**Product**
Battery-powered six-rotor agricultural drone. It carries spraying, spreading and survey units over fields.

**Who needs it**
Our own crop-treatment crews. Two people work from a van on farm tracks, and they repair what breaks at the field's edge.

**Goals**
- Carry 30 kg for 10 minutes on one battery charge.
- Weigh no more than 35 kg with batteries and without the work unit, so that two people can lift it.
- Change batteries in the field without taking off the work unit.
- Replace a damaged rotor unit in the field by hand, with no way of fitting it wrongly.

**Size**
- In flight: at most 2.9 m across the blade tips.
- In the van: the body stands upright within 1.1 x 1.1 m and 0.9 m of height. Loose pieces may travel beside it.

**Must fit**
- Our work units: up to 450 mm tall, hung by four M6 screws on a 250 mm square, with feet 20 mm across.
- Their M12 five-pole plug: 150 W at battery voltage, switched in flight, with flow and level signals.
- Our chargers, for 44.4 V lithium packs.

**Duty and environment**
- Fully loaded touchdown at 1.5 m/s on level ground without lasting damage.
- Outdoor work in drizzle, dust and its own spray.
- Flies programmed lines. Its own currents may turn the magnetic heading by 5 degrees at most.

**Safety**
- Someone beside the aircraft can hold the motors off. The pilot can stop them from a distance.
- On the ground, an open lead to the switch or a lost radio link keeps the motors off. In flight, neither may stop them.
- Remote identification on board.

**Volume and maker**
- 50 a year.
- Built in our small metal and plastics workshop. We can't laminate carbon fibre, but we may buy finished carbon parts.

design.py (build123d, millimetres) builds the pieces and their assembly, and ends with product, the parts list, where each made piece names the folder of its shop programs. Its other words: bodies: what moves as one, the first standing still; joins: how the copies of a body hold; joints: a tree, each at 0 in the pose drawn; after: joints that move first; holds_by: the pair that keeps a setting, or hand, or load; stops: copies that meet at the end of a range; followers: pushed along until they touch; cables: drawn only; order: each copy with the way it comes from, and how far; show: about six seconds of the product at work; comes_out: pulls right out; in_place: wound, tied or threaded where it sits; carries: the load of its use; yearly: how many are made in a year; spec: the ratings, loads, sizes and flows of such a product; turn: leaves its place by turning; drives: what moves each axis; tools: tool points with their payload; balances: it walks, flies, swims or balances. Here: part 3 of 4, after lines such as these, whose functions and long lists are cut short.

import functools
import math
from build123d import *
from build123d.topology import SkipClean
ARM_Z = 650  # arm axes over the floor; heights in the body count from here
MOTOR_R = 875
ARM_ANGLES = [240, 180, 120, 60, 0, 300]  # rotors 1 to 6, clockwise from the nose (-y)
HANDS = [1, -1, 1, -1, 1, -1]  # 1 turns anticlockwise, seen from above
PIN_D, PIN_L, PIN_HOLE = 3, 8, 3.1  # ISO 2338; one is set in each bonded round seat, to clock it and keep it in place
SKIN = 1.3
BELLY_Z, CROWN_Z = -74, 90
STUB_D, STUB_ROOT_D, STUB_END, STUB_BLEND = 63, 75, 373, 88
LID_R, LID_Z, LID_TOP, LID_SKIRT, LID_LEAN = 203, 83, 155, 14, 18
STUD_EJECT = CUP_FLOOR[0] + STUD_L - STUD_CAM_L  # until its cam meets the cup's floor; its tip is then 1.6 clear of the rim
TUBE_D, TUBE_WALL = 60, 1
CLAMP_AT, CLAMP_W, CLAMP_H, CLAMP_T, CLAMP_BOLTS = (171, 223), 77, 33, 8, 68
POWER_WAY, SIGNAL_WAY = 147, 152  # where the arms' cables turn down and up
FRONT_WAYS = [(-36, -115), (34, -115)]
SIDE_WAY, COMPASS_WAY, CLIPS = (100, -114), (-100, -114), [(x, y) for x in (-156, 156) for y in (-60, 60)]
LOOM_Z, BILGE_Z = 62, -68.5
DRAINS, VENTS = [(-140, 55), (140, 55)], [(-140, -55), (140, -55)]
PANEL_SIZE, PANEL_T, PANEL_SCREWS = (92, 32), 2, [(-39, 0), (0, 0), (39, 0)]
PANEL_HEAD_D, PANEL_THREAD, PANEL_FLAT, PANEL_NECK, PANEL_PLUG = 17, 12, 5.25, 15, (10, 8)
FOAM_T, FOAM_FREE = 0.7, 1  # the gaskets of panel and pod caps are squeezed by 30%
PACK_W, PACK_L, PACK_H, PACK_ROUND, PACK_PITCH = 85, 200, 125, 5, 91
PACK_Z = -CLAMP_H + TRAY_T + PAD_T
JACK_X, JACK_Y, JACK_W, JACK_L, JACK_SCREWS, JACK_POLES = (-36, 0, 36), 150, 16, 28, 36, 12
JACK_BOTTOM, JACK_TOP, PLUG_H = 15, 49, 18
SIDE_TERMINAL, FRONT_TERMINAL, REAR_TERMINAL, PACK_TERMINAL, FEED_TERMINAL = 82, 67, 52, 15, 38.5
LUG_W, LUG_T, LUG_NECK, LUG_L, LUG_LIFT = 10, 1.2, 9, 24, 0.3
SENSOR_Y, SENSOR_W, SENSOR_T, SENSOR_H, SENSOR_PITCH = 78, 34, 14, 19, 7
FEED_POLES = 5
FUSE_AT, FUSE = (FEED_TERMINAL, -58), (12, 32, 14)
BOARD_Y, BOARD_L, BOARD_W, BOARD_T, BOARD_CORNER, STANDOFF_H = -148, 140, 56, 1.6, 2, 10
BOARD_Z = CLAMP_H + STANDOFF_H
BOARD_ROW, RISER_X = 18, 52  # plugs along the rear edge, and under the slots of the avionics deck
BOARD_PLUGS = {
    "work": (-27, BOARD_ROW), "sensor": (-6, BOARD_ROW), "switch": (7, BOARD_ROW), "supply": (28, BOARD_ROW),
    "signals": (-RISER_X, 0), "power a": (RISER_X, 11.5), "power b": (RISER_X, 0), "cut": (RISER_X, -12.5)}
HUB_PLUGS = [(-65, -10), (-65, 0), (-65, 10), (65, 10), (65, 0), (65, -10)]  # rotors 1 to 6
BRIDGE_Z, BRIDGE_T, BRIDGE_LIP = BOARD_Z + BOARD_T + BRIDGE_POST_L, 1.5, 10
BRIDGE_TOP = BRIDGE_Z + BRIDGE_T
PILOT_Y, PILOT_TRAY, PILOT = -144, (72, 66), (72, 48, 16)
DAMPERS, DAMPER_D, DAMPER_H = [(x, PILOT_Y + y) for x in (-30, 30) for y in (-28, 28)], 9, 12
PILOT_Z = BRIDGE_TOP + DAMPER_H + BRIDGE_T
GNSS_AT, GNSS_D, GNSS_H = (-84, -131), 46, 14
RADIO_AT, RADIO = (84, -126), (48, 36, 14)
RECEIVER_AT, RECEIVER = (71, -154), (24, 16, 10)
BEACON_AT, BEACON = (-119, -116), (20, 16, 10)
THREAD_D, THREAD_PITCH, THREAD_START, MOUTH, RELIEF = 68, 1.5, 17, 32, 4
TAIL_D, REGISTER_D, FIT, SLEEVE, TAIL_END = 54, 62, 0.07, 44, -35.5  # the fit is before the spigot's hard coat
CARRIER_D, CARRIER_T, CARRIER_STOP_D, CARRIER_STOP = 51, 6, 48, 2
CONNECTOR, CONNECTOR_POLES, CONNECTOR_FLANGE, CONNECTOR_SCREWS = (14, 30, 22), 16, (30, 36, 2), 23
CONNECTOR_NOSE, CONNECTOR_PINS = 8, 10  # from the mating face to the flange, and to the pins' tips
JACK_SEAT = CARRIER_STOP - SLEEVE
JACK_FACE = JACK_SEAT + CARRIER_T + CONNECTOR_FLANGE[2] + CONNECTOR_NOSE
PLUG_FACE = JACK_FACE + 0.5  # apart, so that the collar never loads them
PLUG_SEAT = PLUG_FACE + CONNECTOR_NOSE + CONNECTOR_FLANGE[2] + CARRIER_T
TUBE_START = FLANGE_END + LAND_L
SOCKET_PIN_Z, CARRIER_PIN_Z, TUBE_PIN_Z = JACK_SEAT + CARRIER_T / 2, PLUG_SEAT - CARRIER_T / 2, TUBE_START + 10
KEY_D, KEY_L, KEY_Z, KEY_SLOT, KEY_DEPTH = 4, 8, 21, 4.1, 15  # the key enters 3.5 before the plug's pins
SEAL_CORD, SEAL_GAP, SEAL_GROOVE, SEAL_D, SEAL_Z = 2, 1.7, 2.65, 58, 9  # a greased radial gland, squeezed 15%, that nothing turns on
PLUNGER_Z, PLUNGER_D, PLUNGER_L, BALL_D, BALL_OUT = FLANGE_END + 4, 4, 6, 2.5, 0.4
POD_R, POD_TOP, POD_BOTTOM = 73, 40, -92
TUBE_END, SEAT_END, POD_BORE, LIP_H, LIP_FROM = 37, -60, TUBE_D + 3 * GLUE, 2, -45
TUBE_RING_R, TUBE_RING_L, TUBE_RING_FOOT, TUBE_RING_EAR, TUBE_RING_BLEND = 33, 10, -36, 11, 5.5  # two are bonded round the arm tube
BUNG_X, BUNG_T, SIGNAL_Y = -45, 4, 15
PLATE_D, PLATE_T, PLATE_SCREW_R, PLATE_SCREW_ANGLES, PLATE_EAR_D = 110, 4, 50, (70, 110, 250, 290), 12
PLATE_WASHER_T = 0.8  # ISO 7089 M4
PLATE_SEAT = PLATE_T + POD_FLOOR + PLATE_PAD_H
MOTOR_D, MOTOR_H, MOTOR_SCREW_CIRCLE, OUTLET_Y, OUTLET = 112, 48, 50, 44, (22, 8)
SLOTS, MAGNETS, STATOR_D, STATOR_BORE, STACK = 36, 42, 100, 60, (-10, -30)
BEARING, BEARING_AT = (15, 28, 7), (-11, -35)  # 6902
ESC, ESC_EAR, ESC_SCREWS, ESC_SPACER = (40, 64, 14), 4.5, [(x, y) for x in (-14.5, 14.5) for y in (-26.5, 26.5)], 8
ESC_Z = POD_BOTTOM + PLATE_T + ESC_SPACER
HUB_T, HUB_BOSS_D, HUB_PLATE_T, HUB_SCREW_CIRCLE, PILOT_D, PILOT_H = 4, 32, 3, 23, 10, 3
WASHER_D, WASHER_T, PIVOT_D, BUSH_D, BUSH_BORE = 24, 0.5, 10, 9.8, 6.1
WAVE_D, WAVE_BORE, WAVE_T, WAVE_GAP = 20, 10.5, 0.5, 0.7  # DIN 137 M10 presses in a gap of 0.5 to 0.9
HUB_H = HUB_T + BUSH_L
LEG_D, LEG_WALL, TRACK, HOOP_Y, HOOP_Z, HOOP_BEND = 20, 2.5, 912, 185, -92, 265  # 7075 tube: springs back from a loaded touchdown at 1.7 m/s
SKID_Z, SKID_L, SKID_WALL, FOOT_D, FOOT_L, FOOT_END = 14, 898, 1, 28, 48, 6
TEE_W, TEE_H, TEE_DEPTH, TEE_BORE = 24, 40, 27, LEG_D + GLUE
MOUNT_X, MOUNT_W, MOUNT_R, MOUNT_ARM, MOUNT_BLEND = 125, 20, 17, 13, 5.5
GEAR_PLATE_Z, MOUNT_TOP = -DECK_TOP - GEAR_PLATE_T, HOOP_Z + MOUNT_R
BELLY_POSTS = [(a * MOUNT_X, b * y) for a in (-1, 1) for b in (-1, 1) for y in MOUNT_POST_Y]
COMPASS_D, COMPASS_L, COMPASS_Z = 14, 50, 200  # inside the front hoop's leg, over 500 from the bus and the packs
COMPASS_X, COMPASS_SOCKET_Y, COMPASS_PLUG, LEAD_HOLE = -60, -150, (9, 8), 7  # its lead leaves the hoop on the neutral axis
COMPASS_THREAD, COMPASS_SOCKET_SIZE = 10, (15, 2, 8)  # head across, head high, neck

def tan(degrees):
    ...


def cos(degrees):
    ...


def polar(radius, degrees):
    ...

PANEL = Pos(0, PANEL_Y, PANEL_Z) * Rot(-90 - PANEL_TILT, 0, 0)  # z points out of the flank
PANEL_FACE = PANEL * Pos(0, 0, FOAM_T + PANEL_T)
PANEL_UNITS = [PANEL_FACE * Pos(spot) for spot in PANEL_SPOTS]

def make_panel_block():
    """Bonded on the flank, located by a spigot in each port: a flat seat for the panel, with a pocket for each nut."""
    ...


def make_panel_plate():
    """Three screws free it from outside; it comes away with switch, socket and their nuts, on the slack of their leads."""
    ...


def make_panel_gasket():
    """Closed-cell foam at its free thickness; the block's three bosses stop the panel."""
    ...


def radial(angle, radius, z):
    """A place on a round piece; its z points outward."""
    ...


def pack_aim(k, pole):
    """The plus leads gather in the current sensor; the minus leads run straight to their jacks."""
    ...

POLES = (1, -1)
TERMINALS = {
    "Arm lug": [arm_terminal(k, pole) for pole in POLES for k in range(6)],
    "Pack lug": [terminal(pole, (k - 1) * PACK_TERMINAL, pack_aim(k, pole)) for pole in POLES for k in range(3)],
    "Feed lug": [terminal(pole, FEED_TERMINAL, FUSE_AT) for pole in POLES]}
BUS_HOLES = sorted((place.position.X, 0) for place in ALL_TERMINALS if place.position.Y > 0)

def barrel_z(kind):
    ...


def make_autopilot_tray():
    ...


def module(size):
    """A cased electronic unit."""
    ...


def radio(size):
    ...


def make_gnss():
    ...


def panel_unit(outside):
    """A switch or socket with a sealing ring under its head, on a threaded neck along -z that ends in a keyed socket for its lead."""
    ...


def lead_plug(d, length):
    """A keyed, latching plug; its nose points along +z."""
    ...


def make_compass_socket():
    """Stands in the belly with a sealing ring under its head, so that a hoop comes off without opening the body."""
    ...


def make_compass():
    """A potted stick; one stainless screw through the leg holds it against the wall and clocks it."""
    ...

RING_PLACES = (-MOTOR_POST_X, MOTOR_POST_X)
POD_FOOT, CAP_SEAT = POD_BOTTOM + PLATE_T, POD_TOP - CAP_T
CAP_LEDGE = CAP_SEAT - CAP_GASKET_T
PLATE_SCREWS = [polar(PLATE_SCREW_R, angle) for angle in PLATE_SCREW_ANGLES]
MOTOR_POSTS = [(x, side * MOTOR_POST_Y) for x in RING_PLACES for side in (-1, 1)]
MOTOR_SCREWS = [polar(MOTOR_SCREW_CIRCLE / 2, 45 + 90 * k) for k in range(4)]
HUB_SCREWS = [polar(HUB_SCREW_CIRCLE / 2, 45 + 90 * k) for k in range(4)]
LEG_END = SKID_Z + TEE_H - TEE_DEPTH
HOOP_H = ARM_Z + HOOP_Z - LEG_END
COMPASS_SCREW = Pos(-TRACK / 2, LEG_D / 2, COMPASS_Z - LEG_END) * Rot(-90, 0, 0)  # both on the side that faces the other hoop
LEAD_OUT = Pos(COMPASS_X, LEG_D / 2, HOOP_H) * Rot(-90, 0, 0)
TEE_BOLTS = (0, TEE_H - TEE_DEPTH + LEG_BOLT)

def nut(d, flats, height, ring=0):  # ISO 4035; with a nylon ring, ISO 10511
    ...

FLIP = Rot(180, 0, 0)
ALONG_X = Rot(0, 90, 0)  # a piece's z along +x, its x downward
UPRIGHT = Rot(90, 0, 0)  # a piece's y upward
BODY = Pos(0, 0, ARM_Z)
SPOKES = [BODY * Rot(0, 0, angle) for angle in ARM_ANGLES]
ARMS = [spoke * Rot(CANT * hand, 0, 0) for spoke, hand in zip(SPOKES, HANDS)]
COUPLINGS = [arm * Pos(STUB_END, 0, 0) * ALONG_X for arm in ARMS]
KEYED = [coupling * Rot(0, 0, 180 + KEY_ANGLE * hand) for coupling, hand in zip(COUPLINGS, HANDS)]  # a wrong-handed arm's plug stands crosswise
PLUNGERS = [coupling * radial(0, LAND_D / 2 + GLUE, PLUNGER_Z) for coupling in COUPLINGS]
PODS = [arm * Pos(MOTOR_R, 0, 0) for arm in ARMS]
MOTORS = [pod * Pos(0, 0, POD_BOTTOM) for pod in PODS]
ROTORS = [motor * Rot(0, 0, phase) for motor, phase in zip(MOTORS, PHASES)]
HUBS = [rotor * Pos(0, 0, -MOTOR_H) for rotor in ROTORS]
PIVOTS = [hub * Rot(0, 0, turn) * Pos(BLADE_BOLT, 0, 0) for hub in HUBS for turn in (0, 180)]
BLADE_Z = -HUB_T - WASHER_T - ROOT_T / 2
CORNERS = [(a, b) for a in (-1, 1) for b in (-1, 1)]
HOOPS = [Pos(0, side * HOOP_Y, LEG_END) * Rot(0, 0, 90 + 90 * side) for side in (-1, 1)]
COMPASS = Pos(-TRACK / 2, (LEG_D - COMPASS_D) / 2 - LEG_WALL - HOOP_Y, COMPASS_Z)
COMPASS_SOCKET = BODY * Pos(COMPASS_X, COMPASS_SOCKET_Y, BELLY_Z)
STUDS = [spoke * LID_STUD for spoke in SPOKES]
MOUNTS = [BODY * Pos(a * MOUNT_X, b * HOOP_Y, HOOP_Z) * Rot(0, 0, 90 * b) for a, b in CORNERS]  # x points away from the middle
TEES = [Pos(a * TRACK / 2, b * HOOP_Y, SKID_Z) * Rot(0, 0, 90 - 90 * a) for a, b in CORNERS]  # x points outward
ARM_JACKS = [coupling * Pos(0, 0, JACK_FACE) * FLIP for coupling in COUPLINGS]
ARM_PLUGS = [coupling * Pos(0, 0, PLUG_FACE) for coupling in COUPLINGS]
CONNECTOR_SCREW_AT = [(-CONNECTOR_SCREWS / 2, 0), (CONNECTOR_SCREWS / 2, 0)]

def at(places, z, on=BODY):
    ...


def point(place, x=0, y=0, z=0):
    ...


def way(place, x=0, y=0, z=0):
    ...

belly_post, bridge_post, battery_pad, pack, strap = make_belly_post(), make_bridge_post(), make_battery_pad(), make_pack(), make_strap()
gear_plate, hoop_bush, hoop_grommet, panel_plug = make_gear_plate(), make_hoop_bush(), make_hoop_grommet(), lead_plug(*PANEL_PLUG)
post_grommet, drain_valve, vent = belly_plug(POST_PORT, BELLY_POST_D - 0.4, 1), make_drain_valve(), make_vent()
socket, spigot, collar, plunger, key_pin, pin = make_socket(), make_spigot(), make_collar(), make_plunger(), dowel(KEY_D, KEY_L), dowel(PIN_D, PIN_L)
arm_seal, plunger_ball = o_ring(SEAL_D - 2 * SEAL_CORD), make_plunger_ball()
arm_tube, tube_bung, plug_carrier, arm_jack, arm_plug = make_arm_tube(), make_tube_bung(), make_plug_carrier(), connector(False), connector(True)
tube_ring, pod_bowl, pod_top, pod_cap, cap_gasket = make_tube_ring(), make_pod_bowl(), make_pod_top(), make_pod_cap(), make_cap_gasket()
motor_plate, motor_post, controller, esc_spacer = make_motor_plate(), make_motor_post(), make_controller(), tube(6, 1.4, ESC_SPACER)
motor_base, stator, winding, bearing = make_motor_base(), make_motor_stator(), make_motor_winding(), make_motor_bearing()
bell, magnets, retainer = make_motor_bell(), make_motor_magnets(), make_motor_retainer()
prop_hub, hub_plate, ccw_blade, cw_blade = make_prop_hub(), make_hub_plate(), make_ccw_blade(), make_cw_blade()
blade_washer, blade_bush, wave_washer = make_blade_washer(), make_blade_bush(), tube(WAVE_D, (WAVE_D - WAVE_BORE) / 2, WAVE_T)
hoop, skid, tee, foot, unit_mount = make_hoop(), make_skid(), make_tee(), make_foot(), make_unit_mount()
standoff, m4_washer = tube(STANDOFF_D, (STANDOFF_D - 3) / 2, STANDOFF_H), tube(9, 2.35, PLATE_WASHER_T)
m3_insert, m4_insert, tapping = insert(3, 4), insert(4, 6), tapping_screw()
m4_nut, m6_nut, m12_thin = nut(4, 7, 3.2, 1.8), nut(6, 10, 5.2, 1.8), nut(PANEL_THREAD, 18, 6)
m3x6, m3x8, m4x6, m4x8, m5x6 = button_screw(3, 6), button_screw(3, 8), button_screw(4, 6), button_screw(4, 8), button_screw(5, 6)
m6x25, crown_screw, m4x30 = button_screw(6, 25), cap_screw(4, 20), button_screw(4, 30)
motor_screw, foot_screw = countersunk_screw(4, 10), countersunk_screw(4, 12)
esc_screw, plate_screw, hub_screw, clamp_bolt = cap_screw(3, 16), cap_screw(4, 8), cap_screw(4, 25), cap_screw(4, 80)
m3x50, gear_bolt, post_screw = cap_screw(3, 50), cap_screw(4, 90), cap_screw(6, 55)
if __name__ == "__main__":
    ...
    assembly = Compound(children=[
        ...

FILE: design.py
        *[p * m3x6 for p in at(DAMPERS, PILOT_Z) + [q * FLIP for q in at(DAMPERS, BRIDGE_Z)]],  # Damper screw
        BODY * Pos(0, 0, PILOT_Z - BRIDGE_T) * make_autopilot_tray(),  # Autopilot tray-1
        BODY * Pos(0, PILOT_Y, PILOT_Z) * module(PILOT),  # Autopilot-1
        BODY * Pos(*GNSS_AT, BRIDGE_TOP) * make_gnss(),  # Satellite receiver-1
        BODY * Pos(*RADIO_AT, BRIDGE_TOP) * radio(RADIO),  # Telemetry radio-1
        BODY * Pos(*RECEIVER_AT, BRIDGE_TOP) * radio(RECEIVER),  # Control receiver-1
        BODY * Pos(*BEACON_AT, BRIDGE_TOP) * module(BEACON),  # Identification beacon-1
        BODY * make_panel_block(),  # Panel block-1
        *[p * m3_insert for p in at(PANEL_SCREWS, FOAM_T, BODY * PANEL)],  # Panel insert
        BODY * PANEL * make_panel_gasket(),  # Panel gasket-1
        BODY * PANEL * Pos(0, 0, FOAM_T) * make_panel_plate(),  # Panel plate-1
        *[p * m3x6 for p in at(PANEL_SCREWS, 0, BODY * PANEL_FACE)],  # Panel screw
        BODY * PANEL_UNITS[0] * panel_unit(5),  # Arming switch-1
        BODY * PANEL_UNITS[1] * panel_unit(12),  # Work socket-1
        *[BODY * p * Pos(0, 0, -PANEL_T) * FLIP * m12_thin for p in PANEL_UNITS],  # Panel nut
        *[BODY * p * Pos(0, 0, -PANEL_NECK) * panel_plug for p in PANEL_UNITS],  # Panel plug
        *[p * post_grommet for p in at(BELLY_POSTS, BELLY_Z)],  # Post grommet
        *[p * drain_valve for p in at(DRAINS, BELLY_Z)],  # Drain valve
        *[p * vent for p in at(VENTS, BELLY_Z)],  # Vent
        *[p * socket for p in KEYED],  # Socket
        *[p * spigot for p in KEYED],  # Spigot
        *[p * Pos(THREAD_D / 2 - 1 - KEY_L, 0, KEY_Z) * ALONG_X * key_pin for p in KEYED],  # Key pin
        *[p * collar for p in COUPLINGS],  # Collar
        *[p * plunger for p in PLUNGERS],  # Plunger
        *[p * plunger_ball for p in PLUNGERS],  # Plunger ball
        *[p * Pos(0, 0, SEAL_Z) * arm_seal for p in COUPLINGS],  # Arm seal
        *[p * radial(0, TUBE_D / 2 - PIN_L, SOCKET_PIN_Z) * pin for p in KEYED],  # Socket pin
        *[p * radial(0, TAIL_D / 2 - 0.2 - PIN_L, CARRIER_PIN_Z) * pin for p in KEYED],  # Carrier pin
        *[p * radial(0, TUBE_D / 2 - PIN_L, TUBE_PIN_Z) * pin for p in COUPLINGS],  # Tube pin
        *[p * Pos(0, 0, z) * plug_carrier for z in (JACK_SEAT, PLUG_SEAT - CARRIER_T) for p in COUPLINGS],  # Plug carrier
        *[p * arm_jack for p in ARM_JACKS],  # Arm jack
        *[p * arm_plug for p in ARM_PLUGS],  # Arm plug
        *[q * FLIP * tapping for p in ARM_JACKS + ARM_PLUGS for q in at(CONNECTOR_SCREW_AT, CONNECTOR_NOSE, p)],  # Connector screw
        *[p * Pos(BUNG_X, 0, 0) * ALONG_X * tube_bung for p in PODS],  # Tube bung
        *[p * Pos(0, 0, TUBE_START) * arm_tube for p in COUPLINGS],  # Arm tube
        *[p * Pos(x, 0, 0) * Rot(0, 0, -90) * UPRIGHT * tube_ring for p in PODS for x in RING_PLACES],  # Tube ring
        *[p * Pos(x, 0, TUBE_RING_FOOT) * pin for p in PODS for x in RING_PLACES],  # Ring pin
        *[p * pod_bowl for p in PODS],  # Pod bowl
        *[p * pod_top for p in PODS],  # Pod top
        *[p * Pos(0, 0, CAP_SEAT) * pod_cap for p in PODS],  # Pod cap
        *[p * Pos(0, 0, CAP_SEAT) * m4_insert for p in PODS],  # Cap insert
        *[p * Pos(0, 0, CAP_LEDGE) * cap_gasket for p in PODS],  # Cap gasket
        *[p * Pos(0, 0, POD_TOP) * m4_washer for p in PODS],  # Cap washer
        *[p * Pos(0, 0, POD_TOP + PLATE_WASHER_T) * m4x8 for p in PODS],  # Cap screw
        *[q * motor_post for p in PODS for q in at(MOTOR_POSTS, POD_FOOT, p)],  # Motor post
        *[q * crown_screw for p in PODS for q in at(MOTOR_POSTS, TUBE_RING_FOOT + TUBE_RING_EAR, p)],  # Crown screw
        *[q * FLIP * foot_screw for p in MOTORS for q in at(MOTOR_POSTS, 0.1, p)],  # Foot screw
        *[p * motor_plate for p in MOTORS],  # Motor plate
        *[q * m4_washer for p in MOTORS for q in at(PLATE_SCREWS, PLATE_SEAT, p)],  # Plate washer
        *[q * plate_screw for p in MOTORS for q in at(PLATE_SCREWS, PLATE_SEAT + PLATE_WASHER_T, p)],  # Plate screw
        *[q * motor_screw for p in MOTORS for q in at(MOTOR_SCREWS, PLATE_T - 0.1, p)],  # Motor screw
        *[q * esc_spacer for p in MOTORS for q in at(ESC_SCREWS, PLATE_T, p)],  # Controller spacer
        *[p * Pos(0, 0, ESC_Z) * controller for p in PODS],  # Speed controller
        *[q * esc_screw for p in PODS for q in at(ESC_SCREWS, ESC_Z + ESC_EAR, p)],  # Controller screw
        *[p * motor_base for p in MOTORS],  # Motor base
        *[p * stator for p in MOTORS],  # Motor stator
        *[p * winding for p in MOTORS],  # Motor winding
        *[p * Pos(0, 0, z) * bearing for p in MOTORS for z in BEARING_AT],  # Motor bearing
        *[p * bell for p in ROTORS],  # Motor bell
        *[p * magnets for p in ROTORS],  # Motor magnets
        *[p * Pos(0, 0, BEARING_AT[0] + BEARING[2]) * retainer for p in ROTORS],  # Motor retainer
        *[p * FLIP * prop_hub for p in HUBS],  # Prop hub
        *[p * Pos(0, 0, -HUB_H) * FLIP * hub_plate for p in HUBS],  # Hub plate
        *[q * FLIP * hub_screw for p in HUBS for q in at(HUB_SCREWS, -HUB_H - HUB_PLATE_T, p)],  # Hub screw
        *[p * Pos(0, 0, BLADE_Z) * ccw_blade for k, p in enumerate(PIVOTS) if HANDS[k // 2] > 0],  # CCW blade
        *[p * Pos(0, 0, BLADE_Z) * cw_blade for k, p in enumerate(PIVOTS) if HANDS[k // 2] < 0],  # CW blade
        *[p * Pos(0, 0, -HUB_H) * blade_bush for p in PIVOTS],  # Blade bush
        *[p * Pos(0, 0, z) * blade_washer for p in PIVOTS for z in (-HUB_T - WASHER_T, WAVE_GAP - HUB_H)],  # Blade washer
        *[p * Pos(0, 0, (WAVE_GAP - WAVE_T) / 2 - HUB_H) * wave_washer for p in PIVOTS],  # Wave washer
        *[p * m6x25 for p in PIVOTS],  # Blade bolt
        *[p * Pos(0, 0, -HUB_H - HUB_PLATE_T) * FLIP * m6_nut for p in PIVOTS],  # Blade nut
        *[p * belly_post for p in at(BELLY_POSTS, MOUNT_TOP)],  # Belly post
        *[p * FLIP * post_screw for p in at(BELLY_POSTS, MOUNT_TOP - MOUNT_ARM)],  # Post screw
        *[p * UPRIGHT * unit_mount for p in MOUNTS],  # Unit mount
        *[BODY * Pos(a * MOUNT_X, b * HOOP_Y, HOOP_Z) * Rot(0, 90 * a, 0) * hoop_bush for a, b in CORNERS],  # Hoop bush
        *[p * hoop for p in HOOPS],  # Hoop
        *[p * LEAD_OUT * hoop_grommet for p in HOOPS],  # Hoop grommet
        COMPASS * make_compass(),  # Compass-1
        HOOPS[0] * COMPASS_SCREW * m3x8,  # Compass screw-1
        COMPASS_SOCKET * make_compass_socket(),  # Compass socket-1
        COMPASS_SOCKET * Pos(0, 0, SKIN) * nut(COMPASS_THREAD, 16, 5),  # Compass nut-1
        COMPASS_SOCKET * Pos(0, 0, -COMPASS_SOCKET_SIZE[1]) * lead_plug(*COMPASS_PLUG),  # Compass plug-1
        *[Pos(side * TRACK / 2, SKID_L / 2, SKID_Z) * UPRIGHT * skid for side in (-1, 1)],  # Skid
        *[p * UPRIGHT * tee for p in TEES],  # Tee
        *[p * Pos(TEE_W / 2, 0, z) * ALONG_X * m4x30 for p in TEES for z in TEE_BOLTS],  # Tee bolt
        *[p * Pos(-TEE_W / 2, 0, z) * ALONG_X * FLIP * m4_nut for p in TEES for z in TEE_BOLTS],  # Tee nut
        *[Pos(a * TRACK / 2, b * (SKID_L / 2 + FOOT_END), SKID_Z) * Rot(90 * b, 0, 0) * foot for a, b in CORNERS],  # Foot
    ])

# ================================================================ harness
def lead(d, finish, *corners, on=BODY, body="frame"):
    """A cable along straight runs between corners, each corner bent to 3.3 diameters."""
    spots = [p if isinstance(p, Vector) else point(on, *p) for p in corners]
    runs = [(b - a).normalized() for a, b in zip(spots, spots[1:])]
    through = [(spots[0], runs[0])]
    for corner, before, after in zip(spots[1:], runs, runs[1:]):
        half, radius = before.get_angle(after) / 2, 3.3 * d
        through.append((corner - before * radius * tan(half), before))
        if half > 15:
            through.append((corner + (after - before).normalized() * radius * (1 / cos(half) - 1), (before + after).normalized()))
        through.append((corner + after * radius * tan(half), after))
    through.append((spots[-1], runs[-1]))
    return {"d": d, "finish": finish, "through": [[body, [round(v, 2) for v in p], [round(v, 4) for v in w]] for p, w in through]}


RED, BLACK, WHITE = "red rubber", "black rubber", "white rubber"
AWG8, AWG10, AWG12, AWG18, PAIR, LOOM, THIN = 6.2, 5, 3.5, 2.4, 2.6, 4, 2
TWIST_R, TWIST_STEPS, TWIST_LEAD_IN = 3, 6, 32  # the arms' pairs are twisted, about a turn in 110
BOARD_TOP, PORT_Z, UPPER_PORT_Z = BOARD_Z + BOARD_T, PILOT_Z + 6, PILOT_Z + 12


def board_plug(name, z=BOARD_TOP, aside=0):
    x, y = BOARD_PLUGS[name]
    return x + aside, BOARD_Y + y, z


def lug_end(kind, n):
    """Where a lead leaves its lug."""
    return tuple(point(TERMINALS[kind][n], LUG_L, 0, barrel_z(kind)))


def twisted(start, end, pole, turns, z=0):
    """The corners of one lead of a pair that winds round a line along x."""
    steps, lead_in = turns * TWIST_STEPS, math.copysign(TWIST_LEAD_IN, end - start)
    turned = [polar(pole * TWIST_R, 360 * n / TWIST_STEPS) for n in range(steps + 1)]
    return [(start + lead_in + (end - start - 2 * lead_in) * n / steps, y, z + up) for n, (y, up) in enumerate(turned)]


def arm_leads(k):
    """Bus to coupling, coupling to controller, controller to motor, and the signal pair beside them."""
    spoke, coupling, pod, angle = SPOKES[k], COUPLINGS[k], PODS[k], ARM_ANGLES[k]
    inner, outer = JACK_FACE - CONNECTOR[2], PLUG_FACE + CONNECTOR[2]
    turn, inlet, arm, cables = TUBE_END + 18, ESC_Z + 9, {"on": pod, "body": f"arm {k + 1}"}, []
    for n, (pole, colour) in enumerate(zip(POLES, (RED, BLACK))):
        y, end = pole * CONNECTOR_POLES / 2, lug_end("Arm lug", 6 * n + k)
        root = twisted(STUB_END + inner, POWER_WAY, pole, 1, -6)
        cables.append(lead(AWG10, colour, point(coupling, 0, y, inner), *root, (POWER_WAY, y, -6), (POWER_WAY, y, end[2]), point(BODY, *end), on=spoke))
        along = twisted(STUB_END + outer - MOTOR_R, 2 * BUNG_X, pole, 3)
        cables.append(lead(AWG10, colour, point(coupling, 0, y, outer), *along, (2 * BUNG_X, y, 0), (turn, y, 0), (turn, y, inlet), (ESC[0] / 2, y, inlet), **arm))
    beside = [point(coupling, 5, 0, outer), point(coupling, 8, 0, outer + 25), point(coupling, 8, SIGNAL_Y, outer + 80), (2 * BUNG_X, SIGNAL_Y, 0)]
    cables.append(lead(PAIR, WHITE, *beside, (turn - 4, SIGNAL_Y, 0), (turn - 4, SIGNAL_Y, inlet), (ESC[0] / 2, SIGNAL_Y, inlet), **arm))
    for x in (-6, 0, 6):
        cables.append(lead(AWG12, BLACK, (x, ESC[1] / 2, inlet), (x, OUTLET_Y, inlet), (x, OUTLET_Y, POD_FOOT), **arm))
    x, y = HUB_PLUGS[k]
    y, side, beside_packs, z = BOARD_Y + y, math.copysign(1, x), SIGNAL_WAY + 8, LOOM_Z
    if angle > 180:
        loom, z = [], LOOM_Z - 5
    elif angle % 180 == 0:
        loom = [(side * SIGNAL_WAY, -112, z), (side * 112, y, z)]
    else:
        loom = [(side * beside_packs, 118, z), (side * beside_packs, -108, z), (side * 130, y, z + 5), (side * 90, y, z + 5)]
    rise = [point(coupling, -4, 0, inner), point(spoke, SIGNAL_WAY, 0, 4), point(spoke, SIGNAL_WAY, 0, z)]
    return cables + [lead(PAIR, WHITE, *rise, *loom, (x, y, loom[-1][2] if loom else z), (x, y, BOARD_TOP))]


def pack_leads(k):
    """Pack to plug, and jack to bus; the three plus leads pass through the current sensor."""
    x, side, top = JACK_X[k], k - 1, PACK_Z + PACK_H - 7
    plus_y, minus_y, plus, minus = JACK_Y + JACK_POLES / 2, JACK_Y - JACK_POLES / 2, lug_end("Pack lug", k), lug_end("Pack lug", 3 + k)
    gathered = [(*spot, plus[2]) for spot in ((x, 126), (side * SENSOR_PITCH, SENSOR_Y + 16), pack_aim(k, 1))] if side else []
    return [
        lead(AWG8, RED, (62 * side + 5 * (side or 1), PACK_L / 2, top), (x, plus_y, top), (x, plus_y, JACK_TOP + PLUG_H)),
        lead(AWG8, BLACK, (62 * side - 5 * (side or 1), PACK_L / 2, top), (x, minus_y, top), (x, minus_y, JACK_TOP + PLUG_H)),
        lead(AWG8, RED, (x, plus_y, JACK_BOTTOM), (x, plus_y, plus[2]), *gathered, plus),
        lead(AWG8, BLACK, (x, minus_y, JACK_BOTTOM), (x, minus_y, minus[2]), minus)]


def twin(d, apart, *corners):
    """A live and a return lead side by side; data cores ride in their sleeves."""
    return [lead(d, colour, *[tuple(Vector(p) + Vector(apart) * side / 2) for p in corners]) for side, colour in ((-1, RED), (1, BLACK))]


def from_panel(n, x):
    """From the plug of the switch (0) or the socket (1), in a loop that lets the panel come 80 out, and forward along the belly."""
    side, back = 1 - 2 * n, PANEL_NECK + PANEL_PLUG[1]
    neck, bend = (tuple(point(PANEL_UNITS[n], z=-depth)) for depth in (back, back + 13))
    loop = [(66, 202, -58), (66, 181, -58), (14, 183, -64), (14, 162, BILGE_Z + 2), (62, 164, BILGE_Z)]
    return neck, bend, *[(side * across, y, z) for across, y, z in loop], (x, 122, BILGE_Z)


def compass_leads():
    """Up the leg and along the front hoop to the plug under the belly, and from its socket through both decks to the autopilot."""
    bow = [(HOOP_BEND - TRACK / 2 - x, 0, HOOP_H - HOOP_BEND + z) for x, z in (polar(HOOP_BEND, angle) for angle in range(0, 91, 10))]
    top, slot_y, over = COMPASS_Z + COMPASS_L / 2 - LEG_END, BOARD_Y + 11, LOOM_Z + 13
    in_hoop = [tuple(point(BODY.inverse() * HOOPS[0], *p)) for p in ((-TRACK / 2, 0, top), *bow, (COMPASS_X, 0, HOOP_H))]
    socket, plug = ((COMPASS_X, COMPASS_SOCKET_Y, BELLY_Z + z) for z in (COMPASS_SOCKET_SIZE[2], -COMPASS_SOCKET_SIZE[1] - COMPASS_PLUG[1]))
    return [
        *twin(THIN, (1.3, -1.3, 0.6), *in_hoop, (*plug[:2], HOOP_Z), plug),
        *twin(THIN, (1.5, 1.5, 0), socket, (*socket[:2], -56), (*COMPASS_WAY, -56), (*COMPASS_WAY, over), (-RISER_X, slot_y, over),
              (-RISER_X, slot_y, UPPER_PORT_Z), (-PILOT[0] / 2, slot_y, UPPER_PORT_Z))]


def service_leads():
    """Bus, current sensor, stop switch and work socket to the service board."""
    (left_x, way_y), (right_x, _), (side_x, side_y) = *FRONT_WAYS, SIDE_WAY
    plus, minus, abreast, over = lug_end("Feed lug", 0), lug_end("Feed lug", 1), (2.5, 0, 0), LOOM_Z + 9
    fuse_in, fuse_out = ((FEED_TERMINAL, FUSE_AT[1] + side * FUSE[1] / 2, plus[2]) for side in (1, -1))
    work = [*from_panel(1, -106), (-106, -60, BILGE_Z), (left_x, way_y, BILGE_Z), (left_x, way_y, LOOM_Z), board_plug("work", LOOM_Z, -6), board_plug("work", aside=-6)]

    def to_board(name, aside, z, between):
        x, y, pins = side_x + aside, side_y + aside / 4, board_plug(name, z, between)
        return (x, y, BILGE_Z), (x, y, z), (pins[0], y, z), pins, (*pins[:2], BOARD_TOP)
    return [
        lead(AWG18, RED, plus, fuse_in),
        *[lead(AWG18, colour, start, (right_x + dx, way_y, start[2]), (right_x + dx, way_y, LOOM_Z), board_plug("supply", LOOM_Z, dx), board_plug("supply", aside=dx))
          for dx, start, colour in ((-FEED_POLES / 2, fuse_out, RED), (FEED_POLES / 2, minus, BLACK))],
        *twin(AWG18, abreast, *work),
        *twin(THIN, (-1.6, -1.6, 0), *from_panel(0, side_x + 8), (side_x + 8, -60, BILGE_Z), *to_board("switch", 2, over, 0)),
        *twin(THIN, (1.6, 1.6, 0), (SENSOR_W / 2 + 0.8, SENSOR_Y, BILGE_Z + 1.5), (side_x, SENSOR_Y, BILGE_Z), *to_board("sensor", -2, over + 4, -1.25))]


def avionics_leads():
    """The service board's leads rise through the slots of the avionics deck; all but the cut pair, which ends at the control receiver, end in the autopilot's two end faces."""
    port, low, abreast = PILOT[0] / 2, BRIDGE_TOP + 6, (0, 2.5, 0)

    def riser(name, x, z):
        return board_plug(name), board_plug(name, z), (x, board_plug(name)[1], z)

    def over_top(place, size, x, y):
        return (x, y, BRIDGE_TOP + size[2]), (x, y, UPPER_PORT_Z), (math.copysign(port, place[0]), y, UPPER_PORT_Z)
    beacon, cut_y = over_top(BEACON_AT, BEACON, BEACON_AT[0], -112), board_plug("cut")[1] + 3.75
    return [
        lead(LOOM, WHITE, *riser("signals", -port, PORT_Z)),
        *twin(THIN, abreast, *riser("power a", port, PORT_Z)), *twin(THIN, abreast, *riser("power b", port, PORT_Z)),
        *twin(THIN, (0, -2.5, 0), (RISER_X, cut_y, BOARD_TOP), (RISER_X, cut_y, low), (RECEIVER_AT[0] - RECEIVER[0] / 2, cut_y, low)),
        *twin(THIN, abreast, *over_top(RADIO_AT, RADIO, 64, -130)), *twin(THIN, abreast, *over_top(RECEIVER_AT, RECEIVER, 63, -157)),
        *twin(THIN, abreast, (GNSS_AT[0] + GNSS_D / 2, GNSS_AT[1], low), (-56, GNSS_AT[1], low), (-44, GNSS_AT[1], PORT_Z), (-port, GNSS_AT[1], PORT_Z)),
        *twin(THIN, abreast, *beacon[:2], (-62, -112, UPPER_PORT_Z), (-46, -125, UPPER_PORT_Z), (-port, -125, UPPER_PORT_Z))]


# ================================================================ product
def copies(name, count, first=1):
    return [f"{name}-{n}" for n in range(first, first + count)]


def of(k, name, each=1):
    """The copies of a piece that belong to arm k."""
    return copies(name, each, k * each + 1)


def made(folder, material, finish, **more):
    return {"folder": folder, "material": material, "finish": finish, **more}


def unit(name, finish, grams, material, **more):
    return {"bought": name, "finish": finish, "grams": grams, "material": material, **more}


def thread(d, pitch, start, end, male=False):
    return {"male": male, "d": d, "pitch": pitch, "from": list(start), "to": list(end)}


def put(names, source=None, travel=30):
    return {"put": names, "from": [round(v, 5) for v in source], "travel": travel} if source else {"put": names}


def group(name, source, travel, *steps):
    return [{"group": name, "steps": list(steps)}, put([f"@{name}"], source, travel)]


def pairs(first, second, how):
    return [[a, b, how] for a, b in zip(first * len(second) if len(first) == 1 else first, second)]


UP, DOWN, SIX = (0, 0, 1), (0, 0, -1), range(6)
CARBON, ANODISED, NYLON, CASE = "#262628 paint", "#1d1d1f anodised", "#2a2a2c plastic", "black plastic"
AL, AL_STRONG = "aluminium 6061-T6", "aluminium 7075-T6"
MOTOR = "outrunner motor 112 x 48, 12S, 120 rpm/V, 5 N m continuous, 4 kW peak, 900 g"
PLUNGER = "spring ball plunger M4 x 6, stainless ball 2.5, 12 N"
ARM_PLUG = "float-mount drawer connector 2 x 120 A + 2 signal pins, polarised"
PACK_PLUG = "anti-spark battery connector 200 A, polarised, touch-proof"
CARBON_BLADE = "carbon-epoxy blade of a 32 inch folding propeller, balanced pair, 22 kgf at 5,000 rpm"
QUARTER_TURN = "captive quarter-turn fastener 4 mm, spiral cam"
EJECTING_STUD = QUARTER_TURN + ", self-ejecting stud in a snap-in cup"
STUD_PARTS = [("Stud cup", 1), ("Stud spring", 1), ("Lid stud", 1)]
STATOR_PARTS = [("Motor base", 1), ("Motor stator", 1), ("Motor winding", 1), ("Motor bearing", 2)]
BELL_PARTS = [("Motor bell", 1), ("Motor magnets", 1), ("Motor retainer", 1)]
PROP_PARTS = [("Prop hub", 1), ("Hub plate", 1), ("Hub screw", 4), ("Blade bush", 2), ("Blade washer", 4), ("Wave washer", 2), ("Blade bolt", 2), ("Blade nut", 2)]

ARM_PARTS = STATOR_PARTS + [
    ("Spigot", 1), ("Key pin", 1), ("Arm seal", 1), ("Carrier pin", 1), ("Arm plug", 1), ("Arm tube", 1), ("Tube pin", 1), ("Tube bung", 1), ("Tube ring", 2), ("Ring pin", 2),
    ("Pod bowl", 1), ("Pod top", 1), ("Pod cap", 1), ("Cap gasket", 1), ("Cap insert", 1), ("Cap washer", 1), ("Cap screw", 1),
    ("Motor plate", 1), ("Plate washer", 4), ("Plate screw", 4), ("Motor screw", 4), ("Motor post", 4), ("Crown screw", 4), ("Foot screw", 4),
    ("Speed controller", 1), ("Controller spacer", 4), ("Controller screw", 4)]
COLLAR_PARTS = [("Collar", 1), ("Plunger", 1)]
ARM_PULL = 72  # until the spigot is clear of the socket
LID_LIFT = 45  # until the lid is clear of the packs' handles


def parts(k, kinds):
    return [name for kind, each in kinds for name in of(k, kind, each)]


def blades(k):
    return of(k // 2, "CCW blade" if HANDS[k] > 0 else "CW blade", 2)


def bus_steps():
    """The leads come with their lugs crimped on, and these pass the grommets, the sensor and the box's walls; the plus feed lead goes in from above."""
    steps = []
    for n in (0, 1):
        for kind, places in TERMINALS.items():
            each = len(places) // 2
            steps += [put([f"{kind}-{k + 1}"], *((UP, 50) if (kind, n) == ("Feed lug", 0) else (way(places[k], 1), 22))) for k in range(n * each, (n + 1) * each)]
        steps.append(put(copies("Terminal screw", len(BUS_HOLES), 1 + n * len(BUS_HOLES)), UP))
    return steps + [put(["Bus cover-1"], UP, 40), put(copies("Cover screw", 2), UP)]


def root_steps(k):
    out, back = way(COUPLINGS[k], z=1), way(COUPLINGS[k], z=-1)
    return group(
        f"root {k + 1}", UP, 80, put(of(k, "Socket")), put([f"Plug carrier-{k + 1}"], out, 90), put(of(k, "Root tube"), back, 90),
        put(of(k, "Socket pin"), way(KEYED[k], 1)), put(of(k, "Arm jack"), out, 100), put(of(k, "Connector screw", 2), out, 90))


def arm_steps(k):
    out, back, up, down = (way(ARMS[k], *v) for v in ((1, 0, 0), (-1, 0, 0), UP, DOWN))
    drive = group(
        f"drive {k + 1}", down, 140, put(of(k, "Motor plate")), put(of(k, "Motor post", 4), up), put(of(k, "Foot screw", 4), down),
        put(parts(k, STATOR_PARTS + BELL_PARTS), down), put(of(k, "Motor screw", 4), up, 140),
        put(of(k, "Controller spacer", 4), up, 140), put(of(k, "Speed controller"), up, 140), put(of(k, "Controller screw", 4), up, 140))
    return group(  # the collar is screwed home at the end of the arm's way in
        f"arm {k + 1}", out, 100, put(of(k, "Spigot")), put(of(k, "Key pin"), way(KEYED[k], 1)), put([f"Plug carrier-{k + 7}"], back, 40),
        put(of(k, "Carrier pin"), way(KEYED[k], 1)), put(of(k, "Arm plug"), back, 50), put(of(k + 6, "Connector screw", 2), back, 40),
        put(of(k, "Arm seal"), back, 60), put(of(k, "Arm tube"), out, 60), put(of(k, "Tube pin"), down), put(of(k, "Tube bung"), out, 100),
        put(of(k, "Collar"), out, 560), put(of(k, "Plunger") + of(k, "Plunger ball"), down), put(of(k, "Tube ring", 2), out, 100), put(of(k, "Ring pin", 2), down),
        put(of(k, "Pod bowl"), down, 60), *drive, put(of(k, "Crown screw", 4), up, 90),
        put(of(k, "Plate washer", 4), up, 140), put(of(k, "Plate screw", 4), up, 140), put(of(k, "Pod top"), up, 60), put(of(k, "Cap insert"), up),
        *[put(of(k, name), up) for name in ("Cap gasket", "Pod cap", "Cap washer", "Cap screw")])


def prop_steps(k):
    up, down, washers = way(ARMS[k], z=1), way(ARMS[k], z=-1), of(k, "Blade washer", 4)
    return group(
        f"propeller {k + 1}", down, 30, put(of(k, "Prop hub")), put(of(k, "Blade bolt", 2), up), put(of(k, "Blade bush", 2), down),
        put(washers[0::2], down), put(blades(k), down), put(washers[1::2], down), put(of(k, "Wave washer", 2), down), put(of(k, "Hub plate"), down),
        put(of(k, "Blade nut", 2), down)) + [put(of(k, "Hub screw", 4), down)]


def stud_step(k):
    """Once only: cup, spring and stud come as one and are snapped into the lid."""
    return {**put(parts(k, STUD_PARTS), way(STUDS[k], z=1)), "turn": {"at": list(point(STUDS[k])), "axis": list(way(STUDS[k], z=1)), "angle": 90}}


def hoop_steps(n):
    """Bushes and mounts slide on over the legs; the compass's lead is drawn through before its plug is crimped on."""
    hoop, toward_middle = f"Hoop-{n}", way(HOOPS[n - 1], y=1)
    compass = [put(["Compass-1"], DOWN, COMPASS_Z), put(["Compass screw-1"], toward_middle)] if n == 1 else []
    return group(
        f"hoop {n}", DOWN, 40, put([hoop]), *[{"put": [f"{name}-{n}", f"{name}-{n + 2}"], "along": hoop} for name in ("Hoop bush", "Unit mount")],
        *compass, put([f"Hoop grommet-{n}"], toward_middle))


def skid_steps(k):
    (front, rear), out = of(k, "Tee", 2), (2 * k - 1, 0, 0)
    return group(
        f"skid {k + 1}", DOWN, 40, put(of(k, "Skid")), put([front], (0, -1, 0), 300), put([rear], (0, 1, 0), 300),
        put([f"Foot-{2 * k + 1}"], (0, -1, 0), 60), put([f"Foot-{2 * k + 2}"], (0, 1, 0), 60)) + [
        put(of(k, "Tee bolt", 4), out, 40), put(of(k, "Tee nut", 4), (-out[0], 0, 0))]


product = {
    "name": "Hexacopter agricultural drone",
    "yearly": 50,
    "pieces": {
        "Upper shell": made("upper_shell", "PC", CARBON),
        "Lower shell": made("lower_shell", "PC", CARBON),
        "Lid": made("lid", "PC", "#303033 paint"),
        "Seam strip": made("seam_strip", "PA12", NYLON),
        "Nut block": made("nut_block", "PA12", NYLON),
        "Upper deck": made("upper_deck", AL_STRONG, ANODISED),
        "Lower deck": made("lower_deck", AL_STRONG, ANODISED),
        "Root clamp": made("root_clamp", AL, "aluminium"),
        "Root tube": made("root_tube", AL, "aluminium"),
        "Battery tray": made("battery_tray", "aluminium 5052-H32", "aluminium"),
        "Battery pad": made("battery_pad", "rubber EPDM", "black rubber"),
        "Bus bar": made("bus_bar", "copper", "copper"),
        "Bus box": made("bus_box", "PA12", "white plastic"),
        "Panel block": made("panel_block", "PA12", NYLON),
        "Panel plate": made("panel_plate", AL, ANODISED),
        "Panel gasket": made("panel_gasket", "foam", "black rubber"),
        "Bus cover": made("bus_cover", "PA12", "white plastic"),
        "Service board": made("service_board", "FR4", "green plastic"),
        "Bridge post": made("bridge_post", AL, "aluminium"),
        "Avionics deck": made("avionics_deck", "aluminium 5052-H32", ANODISED),
        "Autopilot tray": made("autopilot_tray", AL, ANODISED),
        "Socket": made("socket", AL, ANODISED, threads=[thread(THREAD_D, THREAD_PITCH, (0, 0, THREAD_START), (0, 0, MOUTH), True)]),
        "Spigot": made("spigot", AL, ANODISED),
        "Collar": made("collar", AL, ANODISED, threads=[thread(THREAD_D, THREAD_PITCH, (0, 0, THREAD_START), (0, 0, MOUTH))]),
        "Plug carrier": made("plug_carrier", "PA12", "white plastic"),
        "Arm tube": made("arm_tube", AL, CARBON),
        "Tube ring": made("tube_ring", AL, "aluminium"),
        "Pod bowl": made("pod_bowl", "PA6-GF30", CARBON),
        "Pod top": made("pod_top", "PA6-GF30", CARBON),
        "Pod cap": made("pod_cap", "PC", "#3a3a3d paint"),
        "Motor plate": made("motor_plate", AL, ANODISED),
        "Motor post": made("motor_post", AL, "aluminium"),
        "Tube bung": made("tube_bung", "rubber EPDM", "black rubber"),
        "Cap gasket": made("cap_gasket", "foam", "black rubber"),
        "Prop hub": made("prop_hub", AL_STRONG, ANODISED),
        "Hub plate": made("hub_plate", AL_STRONG, ANODISED),
        "Blade bush": made("blade_bush", "stainless steel 303", "steel"),
        "Blade washer": made("blade_washer", "acetal (POM)", "black plastic"),
        "Gear plate": made("gear_plate", AL_STRONG, ANODISED),
        "Belly post": made("belly_post", AL, ANODISED),
        "Unit mount": made("unit_mount", AL, ANODISED),
        "Hoop": made("hoop", AL_STRONG, CARBON),
        "Skid": made("skid", AL_STRONG, CARBON),
        "Tee": made("tee", AL, ANODISED),
        "Motor base": unit(MOTOR, ANODISED, 138, AL, threads=[thread(4, 0.7, (x, y, 0), (x, y, -8)) for x, y in MOTOR_SCREWS]),
        "Motor stator": unit(MOTOR, "steel", 294, "electrical steel M270-35A"),
        "Motor winding": unit(MOTOR, "copper", 144, "copper"),
        "Motor bearing": unit(MOTOR, "steel", 16, "bearing steel 100Cr6"),
        "Motor bell": unit(MOTOR, ANODISED, 171, AL, threads=[thread(4, 0.7, (x, y, -MOTOR_H), (x, y, 10.5 - MOTOR_H)) for x, y in HUB_SCREWS]),
        "Motor magnets": unit(MOTOR, "nickel", 116, "mild steel S235"),
        "Motor retainer": unit(MOTOR, "steel", 5, "stainless steel 304"),
        "CCW blade": unit(CARBON_BLADE + ", anticlockwise", "#323234 plastic", 65, "carbon fibre"),
        "CW blade": unit(CARBON_BLADE + ", clockwise", "#323234 plastic", 65, "carbon fibre"),
        "Speed controller": unit("potted sensorless motor controller 14S, 120 A, finned, with current limit and bullet sockets", "#30507a paint", 140, AL),
        "Controller spacer": unit("nylon spacer 6 x 3.2 x 8", "white plastic", 0.2, "PA6"),
        "Arm lug": unit("crimp ring lug M5 for 10 AWG, sleeved", "tin", 3, "copper"),
        "Pack lug": unit("crimp ring lug M5 for 8 AWG, sleeved", "tin", 4.5, "copper"),
        "Feed lug": unit("crimp ring lug M5 for 18 AWG, sleeved", "tin", 1, "copper"),
        "Lid stud": unit(EJECTING_STUD, "blackened steel", 1.5, "stainless steel 303"),
        "Stud cup": unit(EJECTING_STUD, "black plastic", 0.3, "acetal (POM)"),
        "Stud spring": unit(EJECTING_STUD, "steel", 0.1, "stainless spring steel 301"),
        "Lid receptacle": unit(QUARTER_TURN + ", receptacle", "steel", 1.3, "stainless steel 304"),
        "Post grommet": unit("sealing grommet for a 20 rod in a 23 hole", "black rubber", 0.6, "rubber EPDM"),
        "Hoop bush": unit("flanged rubber bush 20 x 28 x 20, 70 Shore A", "black rubber", 10, "rubber EPDM"),
        "Hoop grommet": unit("push-in membrane grommet for a 7 hole", "black rubber", 0.2, "rubber EPDM"),
        "Compass": unit("potted three-axis compass 14 x 50 with CAN lead, 5 V 0.1 W", CASE, 12, "PA6", threads=[thread(3, 0.5, (0, COMPASS_D / 2, 0), (0, 0, 0))]),
        "Compass socket": unit("sealed panel socket M10, 4 poles, keyed", CASE, 1.5, "PA6", threads=[thread(COMPASS_THREAD, 1, (0, 0, 0), (0, 0, COMPASS_SOCKET_SIZE[2]), True)]),
        "Compass plug": unit("sealed latching plug, 4 poles, keyed", CASE, 1, "PA6"),
        "Panel plug": unit("latching plug for the back of an M12 switch or socket, 5 poles, keyed", CASE, 1, "PA6"),
        "Drain valve": unit("snap-in duckbill drain valve for a 6.5 hole", "black rubber", 0.3, "silicone"),
        "Vent": unit("snap-in vent for a 16 hole, bore 12, water-repellent mesh of 40 um and 50 rayl", "black rubber", 0.7, "TPE"),
        "Arm jack": unit(ARM_PLUG + ", jack", "yellow plastic", 14, "PA6"),
        "Arm plug": unit(ARM_PLUG + ", plug", "yellow plastic", 14, "PA6"),
        "Battery pack": unit("lithium-polymer pack 12S 44.4 V 18 Ah, 15 C, with handle, fuse, protection and thermistor", "#5a6068 plastic", 4100, "PVC"),
        "Pack jack": unit(PACK_PLUG + ", panel half with shrouded pins", "yellow plastic", 22, "PA6", threads=[thread(3, 0.5, (0, y, CLAMP_H), (0, y, CLAMP_H - 6)) for y in (-JACK_SCREWS / 2, JACK_SCREWS / 2)]),
        "Pack plug": unit(PACK_PLUG + ", cable half with sockets", "yellow plastic", 18, "PA6"),
        "Strap": unit("hook-and-loop strap 25 x 500", "black fabric", 9, "fabric"),
        "Current sensor": unit("Hall current sensor 600 A, 5 V", "blue plastic", 20, "PBT-GF30"),
        "Autopilot": unit("autopilot with gyros, accelerometers and barometer, 5 V 5 W", "#4a4d52 paint", 85, AL),
        "Satellite receiver": unit("satellite receiver with spare compass, 5 V 0.5 W", "white plastic", 40, "ABS"),
        "Telemetry radio": unit("telemetry radio 2.4 GHz with whip antenna, 5 V 2 W", CASE, 42, "ABS"),
        "Control receiver": unit("control receiver 2.4 GHz with whip antenna and two switched outputs, both low without a link, 5 V 0.5 W", CASE, 19, "ABS"),
        "Identification beacon": unit("remote identification beacon, 5 V 0.3 W", CASE, 8, "ABS"),
        "Arming switch": unit("sealed latching push switch M12 with flat, gold contacts and lamp, 5 V", "red plastic", 8, "PA6", threads=[thread(PANEL_THREAD, 1, (0, 0, 0), (0, 0, -PANEL_NECK), True)]),
        "Work socket": unit("sealed socket M12 with flat, 2 poles 63 V 8 A and 3 signal poles", "nickel", 14, "brass C360", threads=[thread(PANEL_THREAD, 1, (0, 0, 0), (0, 0, -PANEL_NECK), True)]),
        "Damper": unit("silicone bobbin mount 9 x 12, M3 female", "blue rubber", 2, "silicone", threads=[thread(3, 0.5, (0, 0, 0), (0, 0, 5.2)), thread(3, 0.5, (0, 0, DAMPER_H), (0, 0, DAMPER_H - 5.2))]),
        "Lid gasket": unit("self-adhesive flocked lip seal 5 x 4", "black rubber", 9, "rubber EPDM"),
        "Grommet": unit("rubber grommet for a 12 hole in 2 sheet", "black rubber", 0.5, "rubber EPDM"),
        "Oval grommet": unit("rubber grommet for a 16 x 30 slot in 2 sheet", "black rubber", 1.2, "rubber EPDM"),
        "Edge trim": unit("rubber edge channel for 2 sheet, 960 long", "black rubber", 13, "rubber EPDM"),
        "Cable clip": unit("self-adhesive stand-off cable clip, 27 high", "white plastic", 1.2, "PA6"),
        "Feed fuse": unit("in-line holder with a blade fuse 58 V 10 A", CASE, 9, "PA6"),
        "Foot": unit("rubber tube end cap 20 x 28 x 48", "black rubber", 19, "rubber EPDM"),
        "Plunger": unit(PLUNGER, "blackened steel", 0.4, "stainless steel 303", threads=[thread(PLUNGER_D, 0.7, (0, 0, 0), (0, 0, PLUNGER_L), True)]),
        "Plunger ball": unit(PLUNGER, "steel", 0.06, "stainless steel 420"),
        "Arm seal": {"bought": "ORING 54x2"},
        **{name: {"bought": "ISO2338 3x8"} for name in ("Clamp dowel", "Socket pin", "Carrier pin", "Tube pin", "Ring pin")},
        **{name: {"bought": "TAPPING 2.9x9.5"} for name in ("Cover screw", "Connector screw")},
        "Key pin": {"bought": "ISO2338 4x8"},
        "Standoff": {"bought": "STANDOFF M3x10"},
        "Wave washer": {"bought": "DIN137 M10"},
        "Cap washer": {"bought": "NYLON M4", "finish": "black plastic"},
        **{name: {"bought": "INSERT M3x4"} for name in ("Bus insert", "Panel insert")},
        "Compass screw": {"bought": "ISO7380 M3x8", "material": "stainless steel 316", "finish": "blackened steel"},
        "Cap insert": {"bought": "INSERT M4x6"},
        **{name: {"bought": size, "finish": "blackened steel"} for name, size in {
            "Cap screw": "ISO7380 M4x8", "Hub screw": "ISO4762 M4x25", "Blade bolt": "ISO7380 M6x25",
            "Blade nut": "ISO7040 M6", "Post screw": "ISO4762 M6x55", "Panel screw": "ISO7380 M3x6",
            "Tee bolt": "ISO7380 M4x30", "Tee nut": "ISO10511 M4"}.items()},
        **{name: {"bought": size} for name, size in {
            "Clamp bolt": "ISO4762 M4x80", "Clamp nut": "ISO10511 M4", "Tray screw": "ISO7380 M4x6", "Tray nut": "CLINCH M4",
            "Jack screw": "ISO7380 M3x8", "Bus screw": "ISO7380 M3x6", "Bar screw": "ISO7380 M3x6", "Bridge screw": "ISO4762 M3x50",
            "Terminal screw": "ISO7380 M5x6", "Terminal nut": "CLINCH M5", "Crown screw": "ISO4762 M4x20", "Foot screw": "ISO10642 M4x12",
            "Damper screw": "ISO7380 M3x6", "Panel nut": "ISO4035 M12x1", "Compass nut": "ISO4035 M10x1",
            "Plate screw": "ISO4762 M4x8", "Plate washer": "ISO7089 M4",
            "Motor screw": "ISO10642 M4x10", "Controller screw": "ISO4762 M3x16", "Gear bolt": "ISO4762 M4x90"}.items()},
    },
    "bodies": {
        "frame": ["Lower deck-1"],
        **{f"arm {k + 1}": parts(k, ARM_PARTS) + [f"Plug carrier-{k + 7}"] + of(k + 6, "Connector screw", 2) for k in SIX},
        **{f"collar {k + 1}": parts(k, COLLAR_PARTS) for k in SIX},
        **{f"ball {k + 1}": of(k, "Plunger ball") for k in SIX},
        "lid": ["Lid-1"] + copies("Stud cup", 6) + copies("Stud spring", 6),
        **{f"stud {k + 1}": of(k, "Lid stud") for k in SIX},
        # A blade can swing on its bolt against friction, and its own pull holds it straight in flight; it counts with the rotor
        **{f"rotor {k + 1}": parts(k, BELL_PARTS + PROP_PARTS) + blades(k) for k in SIX}},
    # Screws in metal without a nylon-insert nut get thread-locker; the cap screws, which pass polycarbonate, have a nylon patch and 0.3 N m
    "joins": [
        *[[f"Root clamp-{n + half}", f"Root tube-{(n + 1) // 2}", "glue"] for n in range(1, 13) for half in (0, 12)],
        *pairs(["Lower deck-1"], copies("Root clamp", 12) + copies("Gear plate", 4), "glue"), *pairs(["Upper deck-1"], copies("Root clamp", 12, 13), "glue"),
        *[[f"{a}-{n}", f"{b}-{n}", "glue"] for n in range(1, 7) for a, b in (
            ("Socket", "Root tube"), ("Spigot", "Arm tube"), ("Pod bowl", "Arm tube"), ("Pod top", "Arm tube"), ("Pod top", "Pod bowl"),
            ("Clamp dowel", "Root tube"), ("Socket pin", "Socket"), ("Carrier pin", "Spigot"), ("Tube pin", "Spigot"), ("Tube bung", "Arm tube"),
            ("Cap gasket", "Pod top"), ("Cap gasket", "Pod cap"), ("Lid receptacle", "Nut block"))],
        *pairs(copies("Socket", 6) + copies("Spigot", 6), copies("Plug carrier", 12), "glue"),
        *[join for k in SIX for join in pairs(of(k, "Arm tube"), of(k, "Tube ring", 2), "glue")],
        *pairs(copies("Ring pin", 12), copies("Tube ring", 12), "glue"),
        *pairs(copies("Key pin", 6), copies("Spigot", 6), "press"),
        *[join for shell in ("Upper shell-1", "Lower shell-1") for join in pairs([shell], copies("Root tube", 6) + copies("Seam strip", 6), "glue")],
        *pairs(["Upper shell-1"], copies("Nut block", 6) + ["Lid gasket-1", "Lower shell-1"], "glue"),
        *pairs(["Lid-1"], copies("Stud cup", 6), "snap"),
        *pairs(["Panel block-1"], ["Lower shell-1", "Panel gasket-1"], "glue"), *pairs(["Panel block-1"], copies("Panel insert", 3), "press"),
        *pairs(["Arming switch-1", "Work socket-1", "Compass socket-1"], copies("Panel plug", 2) + ["Compass plug-1"], "press"),
        *pairs(["Lower shell-1"], copies("Post grommet", 8) + copies("Drain valve", 2) + copies("Vent", 2), "press"),
        *[[f"Terminal nut-{n + 1}", f"Bus bar-{n // len(BUS_HOLES) + 1}", "press"] for n in range(2 * len(BUS_HOLES))],
        *pairs(copies("Cap insert", 6), copies("Pod top", 6), "press"),  # the knurled inserts are melted in
        *pairs(["Bus box-1"], copies("Bus insert", 8), "press"),
        *pairs(["Upper deck-1"], copies("Standoff", 4), "press"),
        *pairs(["Lower deck-1"], copies("Tray nut", 4), "press"),
        *pairs(["Upper deck-1"], copies("Grommet", 10, 5) + ["Edge trim-1"], "press"),  # their lips are worked over the deck's edge by hand
        *pairs(["Lower deck-1"], copies("Grommet", 4) + copies("Oval grommet", 9), "press"),
        *pairs(["Upper deck-1"], copies("Cable clip", 4), "glue"),
        *pairs(["Battery tray-1"], copies("Battery pad", 2), "glue"),
        *pairs(["Battery tray-1"], copies("Strap", 6), "tie"),  # a strap closes by hook and loop
        *[[f"Strap-{n}", f"Battery pack-{(n + 1) // 2}", "tie"] for n in range(1, 7)],
        *pairs(copies("Pack plug", 3), copies("Pack jack", 3), "press"),  # held by its sprung contacts and pulled by hand
        *pairs(["Bus box-1"], ["Current sensor-1", "Feed fuse-1"], "glue"),  # these and the next five sit on foam tape
        ["Autopilot-1", "Autopilot tray-1", "glue"],
        *pairs(["Avionics deck-1"], ["Satellite receiver-1", "Telemetry radio-1", "Control receiver-1", "Identification beacon-1"], "glue"),
        *[[f"Hoop bush-{n}", f"Hoop-{2 - n % 2}", "glue"] for n in range(1, 5)], *pairs(copies("Hoop bush", 4), copies("Unit mount", 4), "press"),
        *pairs(copies("Hoop grommet", 2), copies("Hoop", 2), "press"),
        *[[f"Tee-{n}", f"Skid-{(n + 1) // 2}", "glue"] for n in range(1, 5)],  # the hoops are only bolted, so that a bent one can be changed
        *[[f"Foot-{n}", f"Skid-{(n + 1) // 2}", "press"] for n in range(1, 5)],
    ],
    "joints": [
        # The collar leaves its thread after ten turns and then slides along the tube
        *[{"name": f"collar {k + 1}", "type": "screw", "on": "frame", "moves": f"collar {k + 1}", "at": list(point(COUPLINGS[k], z=THREAD_START)),
           "axis": list(way(COUPLINGS[k], z=1)), "pitch": THREAD_PITCH, "range": [0, 360 * ARM_PULL / THREAD_PITCH], "comes_out": True,
           "holds_by": of(k, "Plunger ball") + of(k, "Spigot")} for k in SIX],
        *[{"name": f"ball {k + 1}", "type": "slide", "on": f"collar {k + 1}", "moves": f"ball {k + 1}", "at": list(point(PLUNGERS[k])),
           "axis": list(way(PLUNGERS[k], z=1)), "range": [0, BALL_OUT]} for k in SIX],
        *[{"name": f"arm {k + 1}", "type": "slide", "on": "frame", "moves": f"arm {k + 1}", "at": list(point(COUPLINGS[k])),
           "axis": list(way(COUPLINGS[k], z=1)), "range": [0, ARM_PULL], "comes_out": True,
           "after": {f"collar {k + 1}": 360 * ARM_PULL / THREAD_PITCH}, "holds_by": of(k, "Collar") + of(k, "Spigot")} for k in SIX],
        *[{"name": f"rotor {k + 1}", "type": "hinge", "on": f"arm {k + 1}", "moves": f"rotor {k + 1}", "at": list(point(MOTORS[k], z=sum(STACK) / 2)),
           "axis": list(way(MOTORS[k], z=1))} for k in SIX],
        *[{"name": f"stud {k + 1}", "type": "turn-slide", "on": "lid", "moves": f"stud {k + 1}", "at": list(point(STUDS[k])), "axis": list(way(STUDS[k], z=1)),
           "range": {"turn": [0, 90], "slide": [0, STUD_EJECT]}, "after": {f"stud {k + 1}.turn": 90}, "holds_by": of(k, "Lid stud") + of(k, "Lid receptacle")} for k in SIX],
        {"name": "lid", "type": "slide", "on": "frame", "moves": "lid", "at": [0, 0, ARM_Z + LID_Z], "axis": list(UP), "range": [0, LID_LIFT], "comes_out": True,
         "after": {f"stud {k + 1}.{move}": value for k in SIX for move, value in (("turn", 90), ("slide", STUD_EJECT))}, "holds_by": "hand"}],
    "stops": [
        *[{"joint": f"collar {k + 1}", "at": 0, "between": of(k, "Collar") + of(k, "Spigot")} for k in SIX],
        *[{"joint": f"arm {k + 1}", "at": 0, "between": of(k, "Spigot") + of(k, "Socket")} for k in SIX]],
    "followers": [{"joint": f"ball {k + 1}", "between": of(k, "Plunger ball") + of(k, "Spigot"), "toward": -1} for k in SIX],
    "drives": [  # direct: 100 N of thrust at 3,200 rpm and 4 N m in loaded hover; twice that near 4,500 rpm and 8 N m, for seconds
        {"joint": f"rotor {k + 1}", "by": of(k, "Motor stator") + of(k, "Motor bell"), "rated": 5, "peak": 8, "speed": 27000, "brake": False} for k in SIX],
    "tools": [{"on": "Unit mount-1", "at": [0, 0, ARM_Z + MOUNT_TOP - MOUNT_ARM], "payload_kg": 30}],  # the work unit hangs on all four mounts
    "carries": [{"on": copies("Unit mount", 4), "newtons": 300}],
    "balances": True,
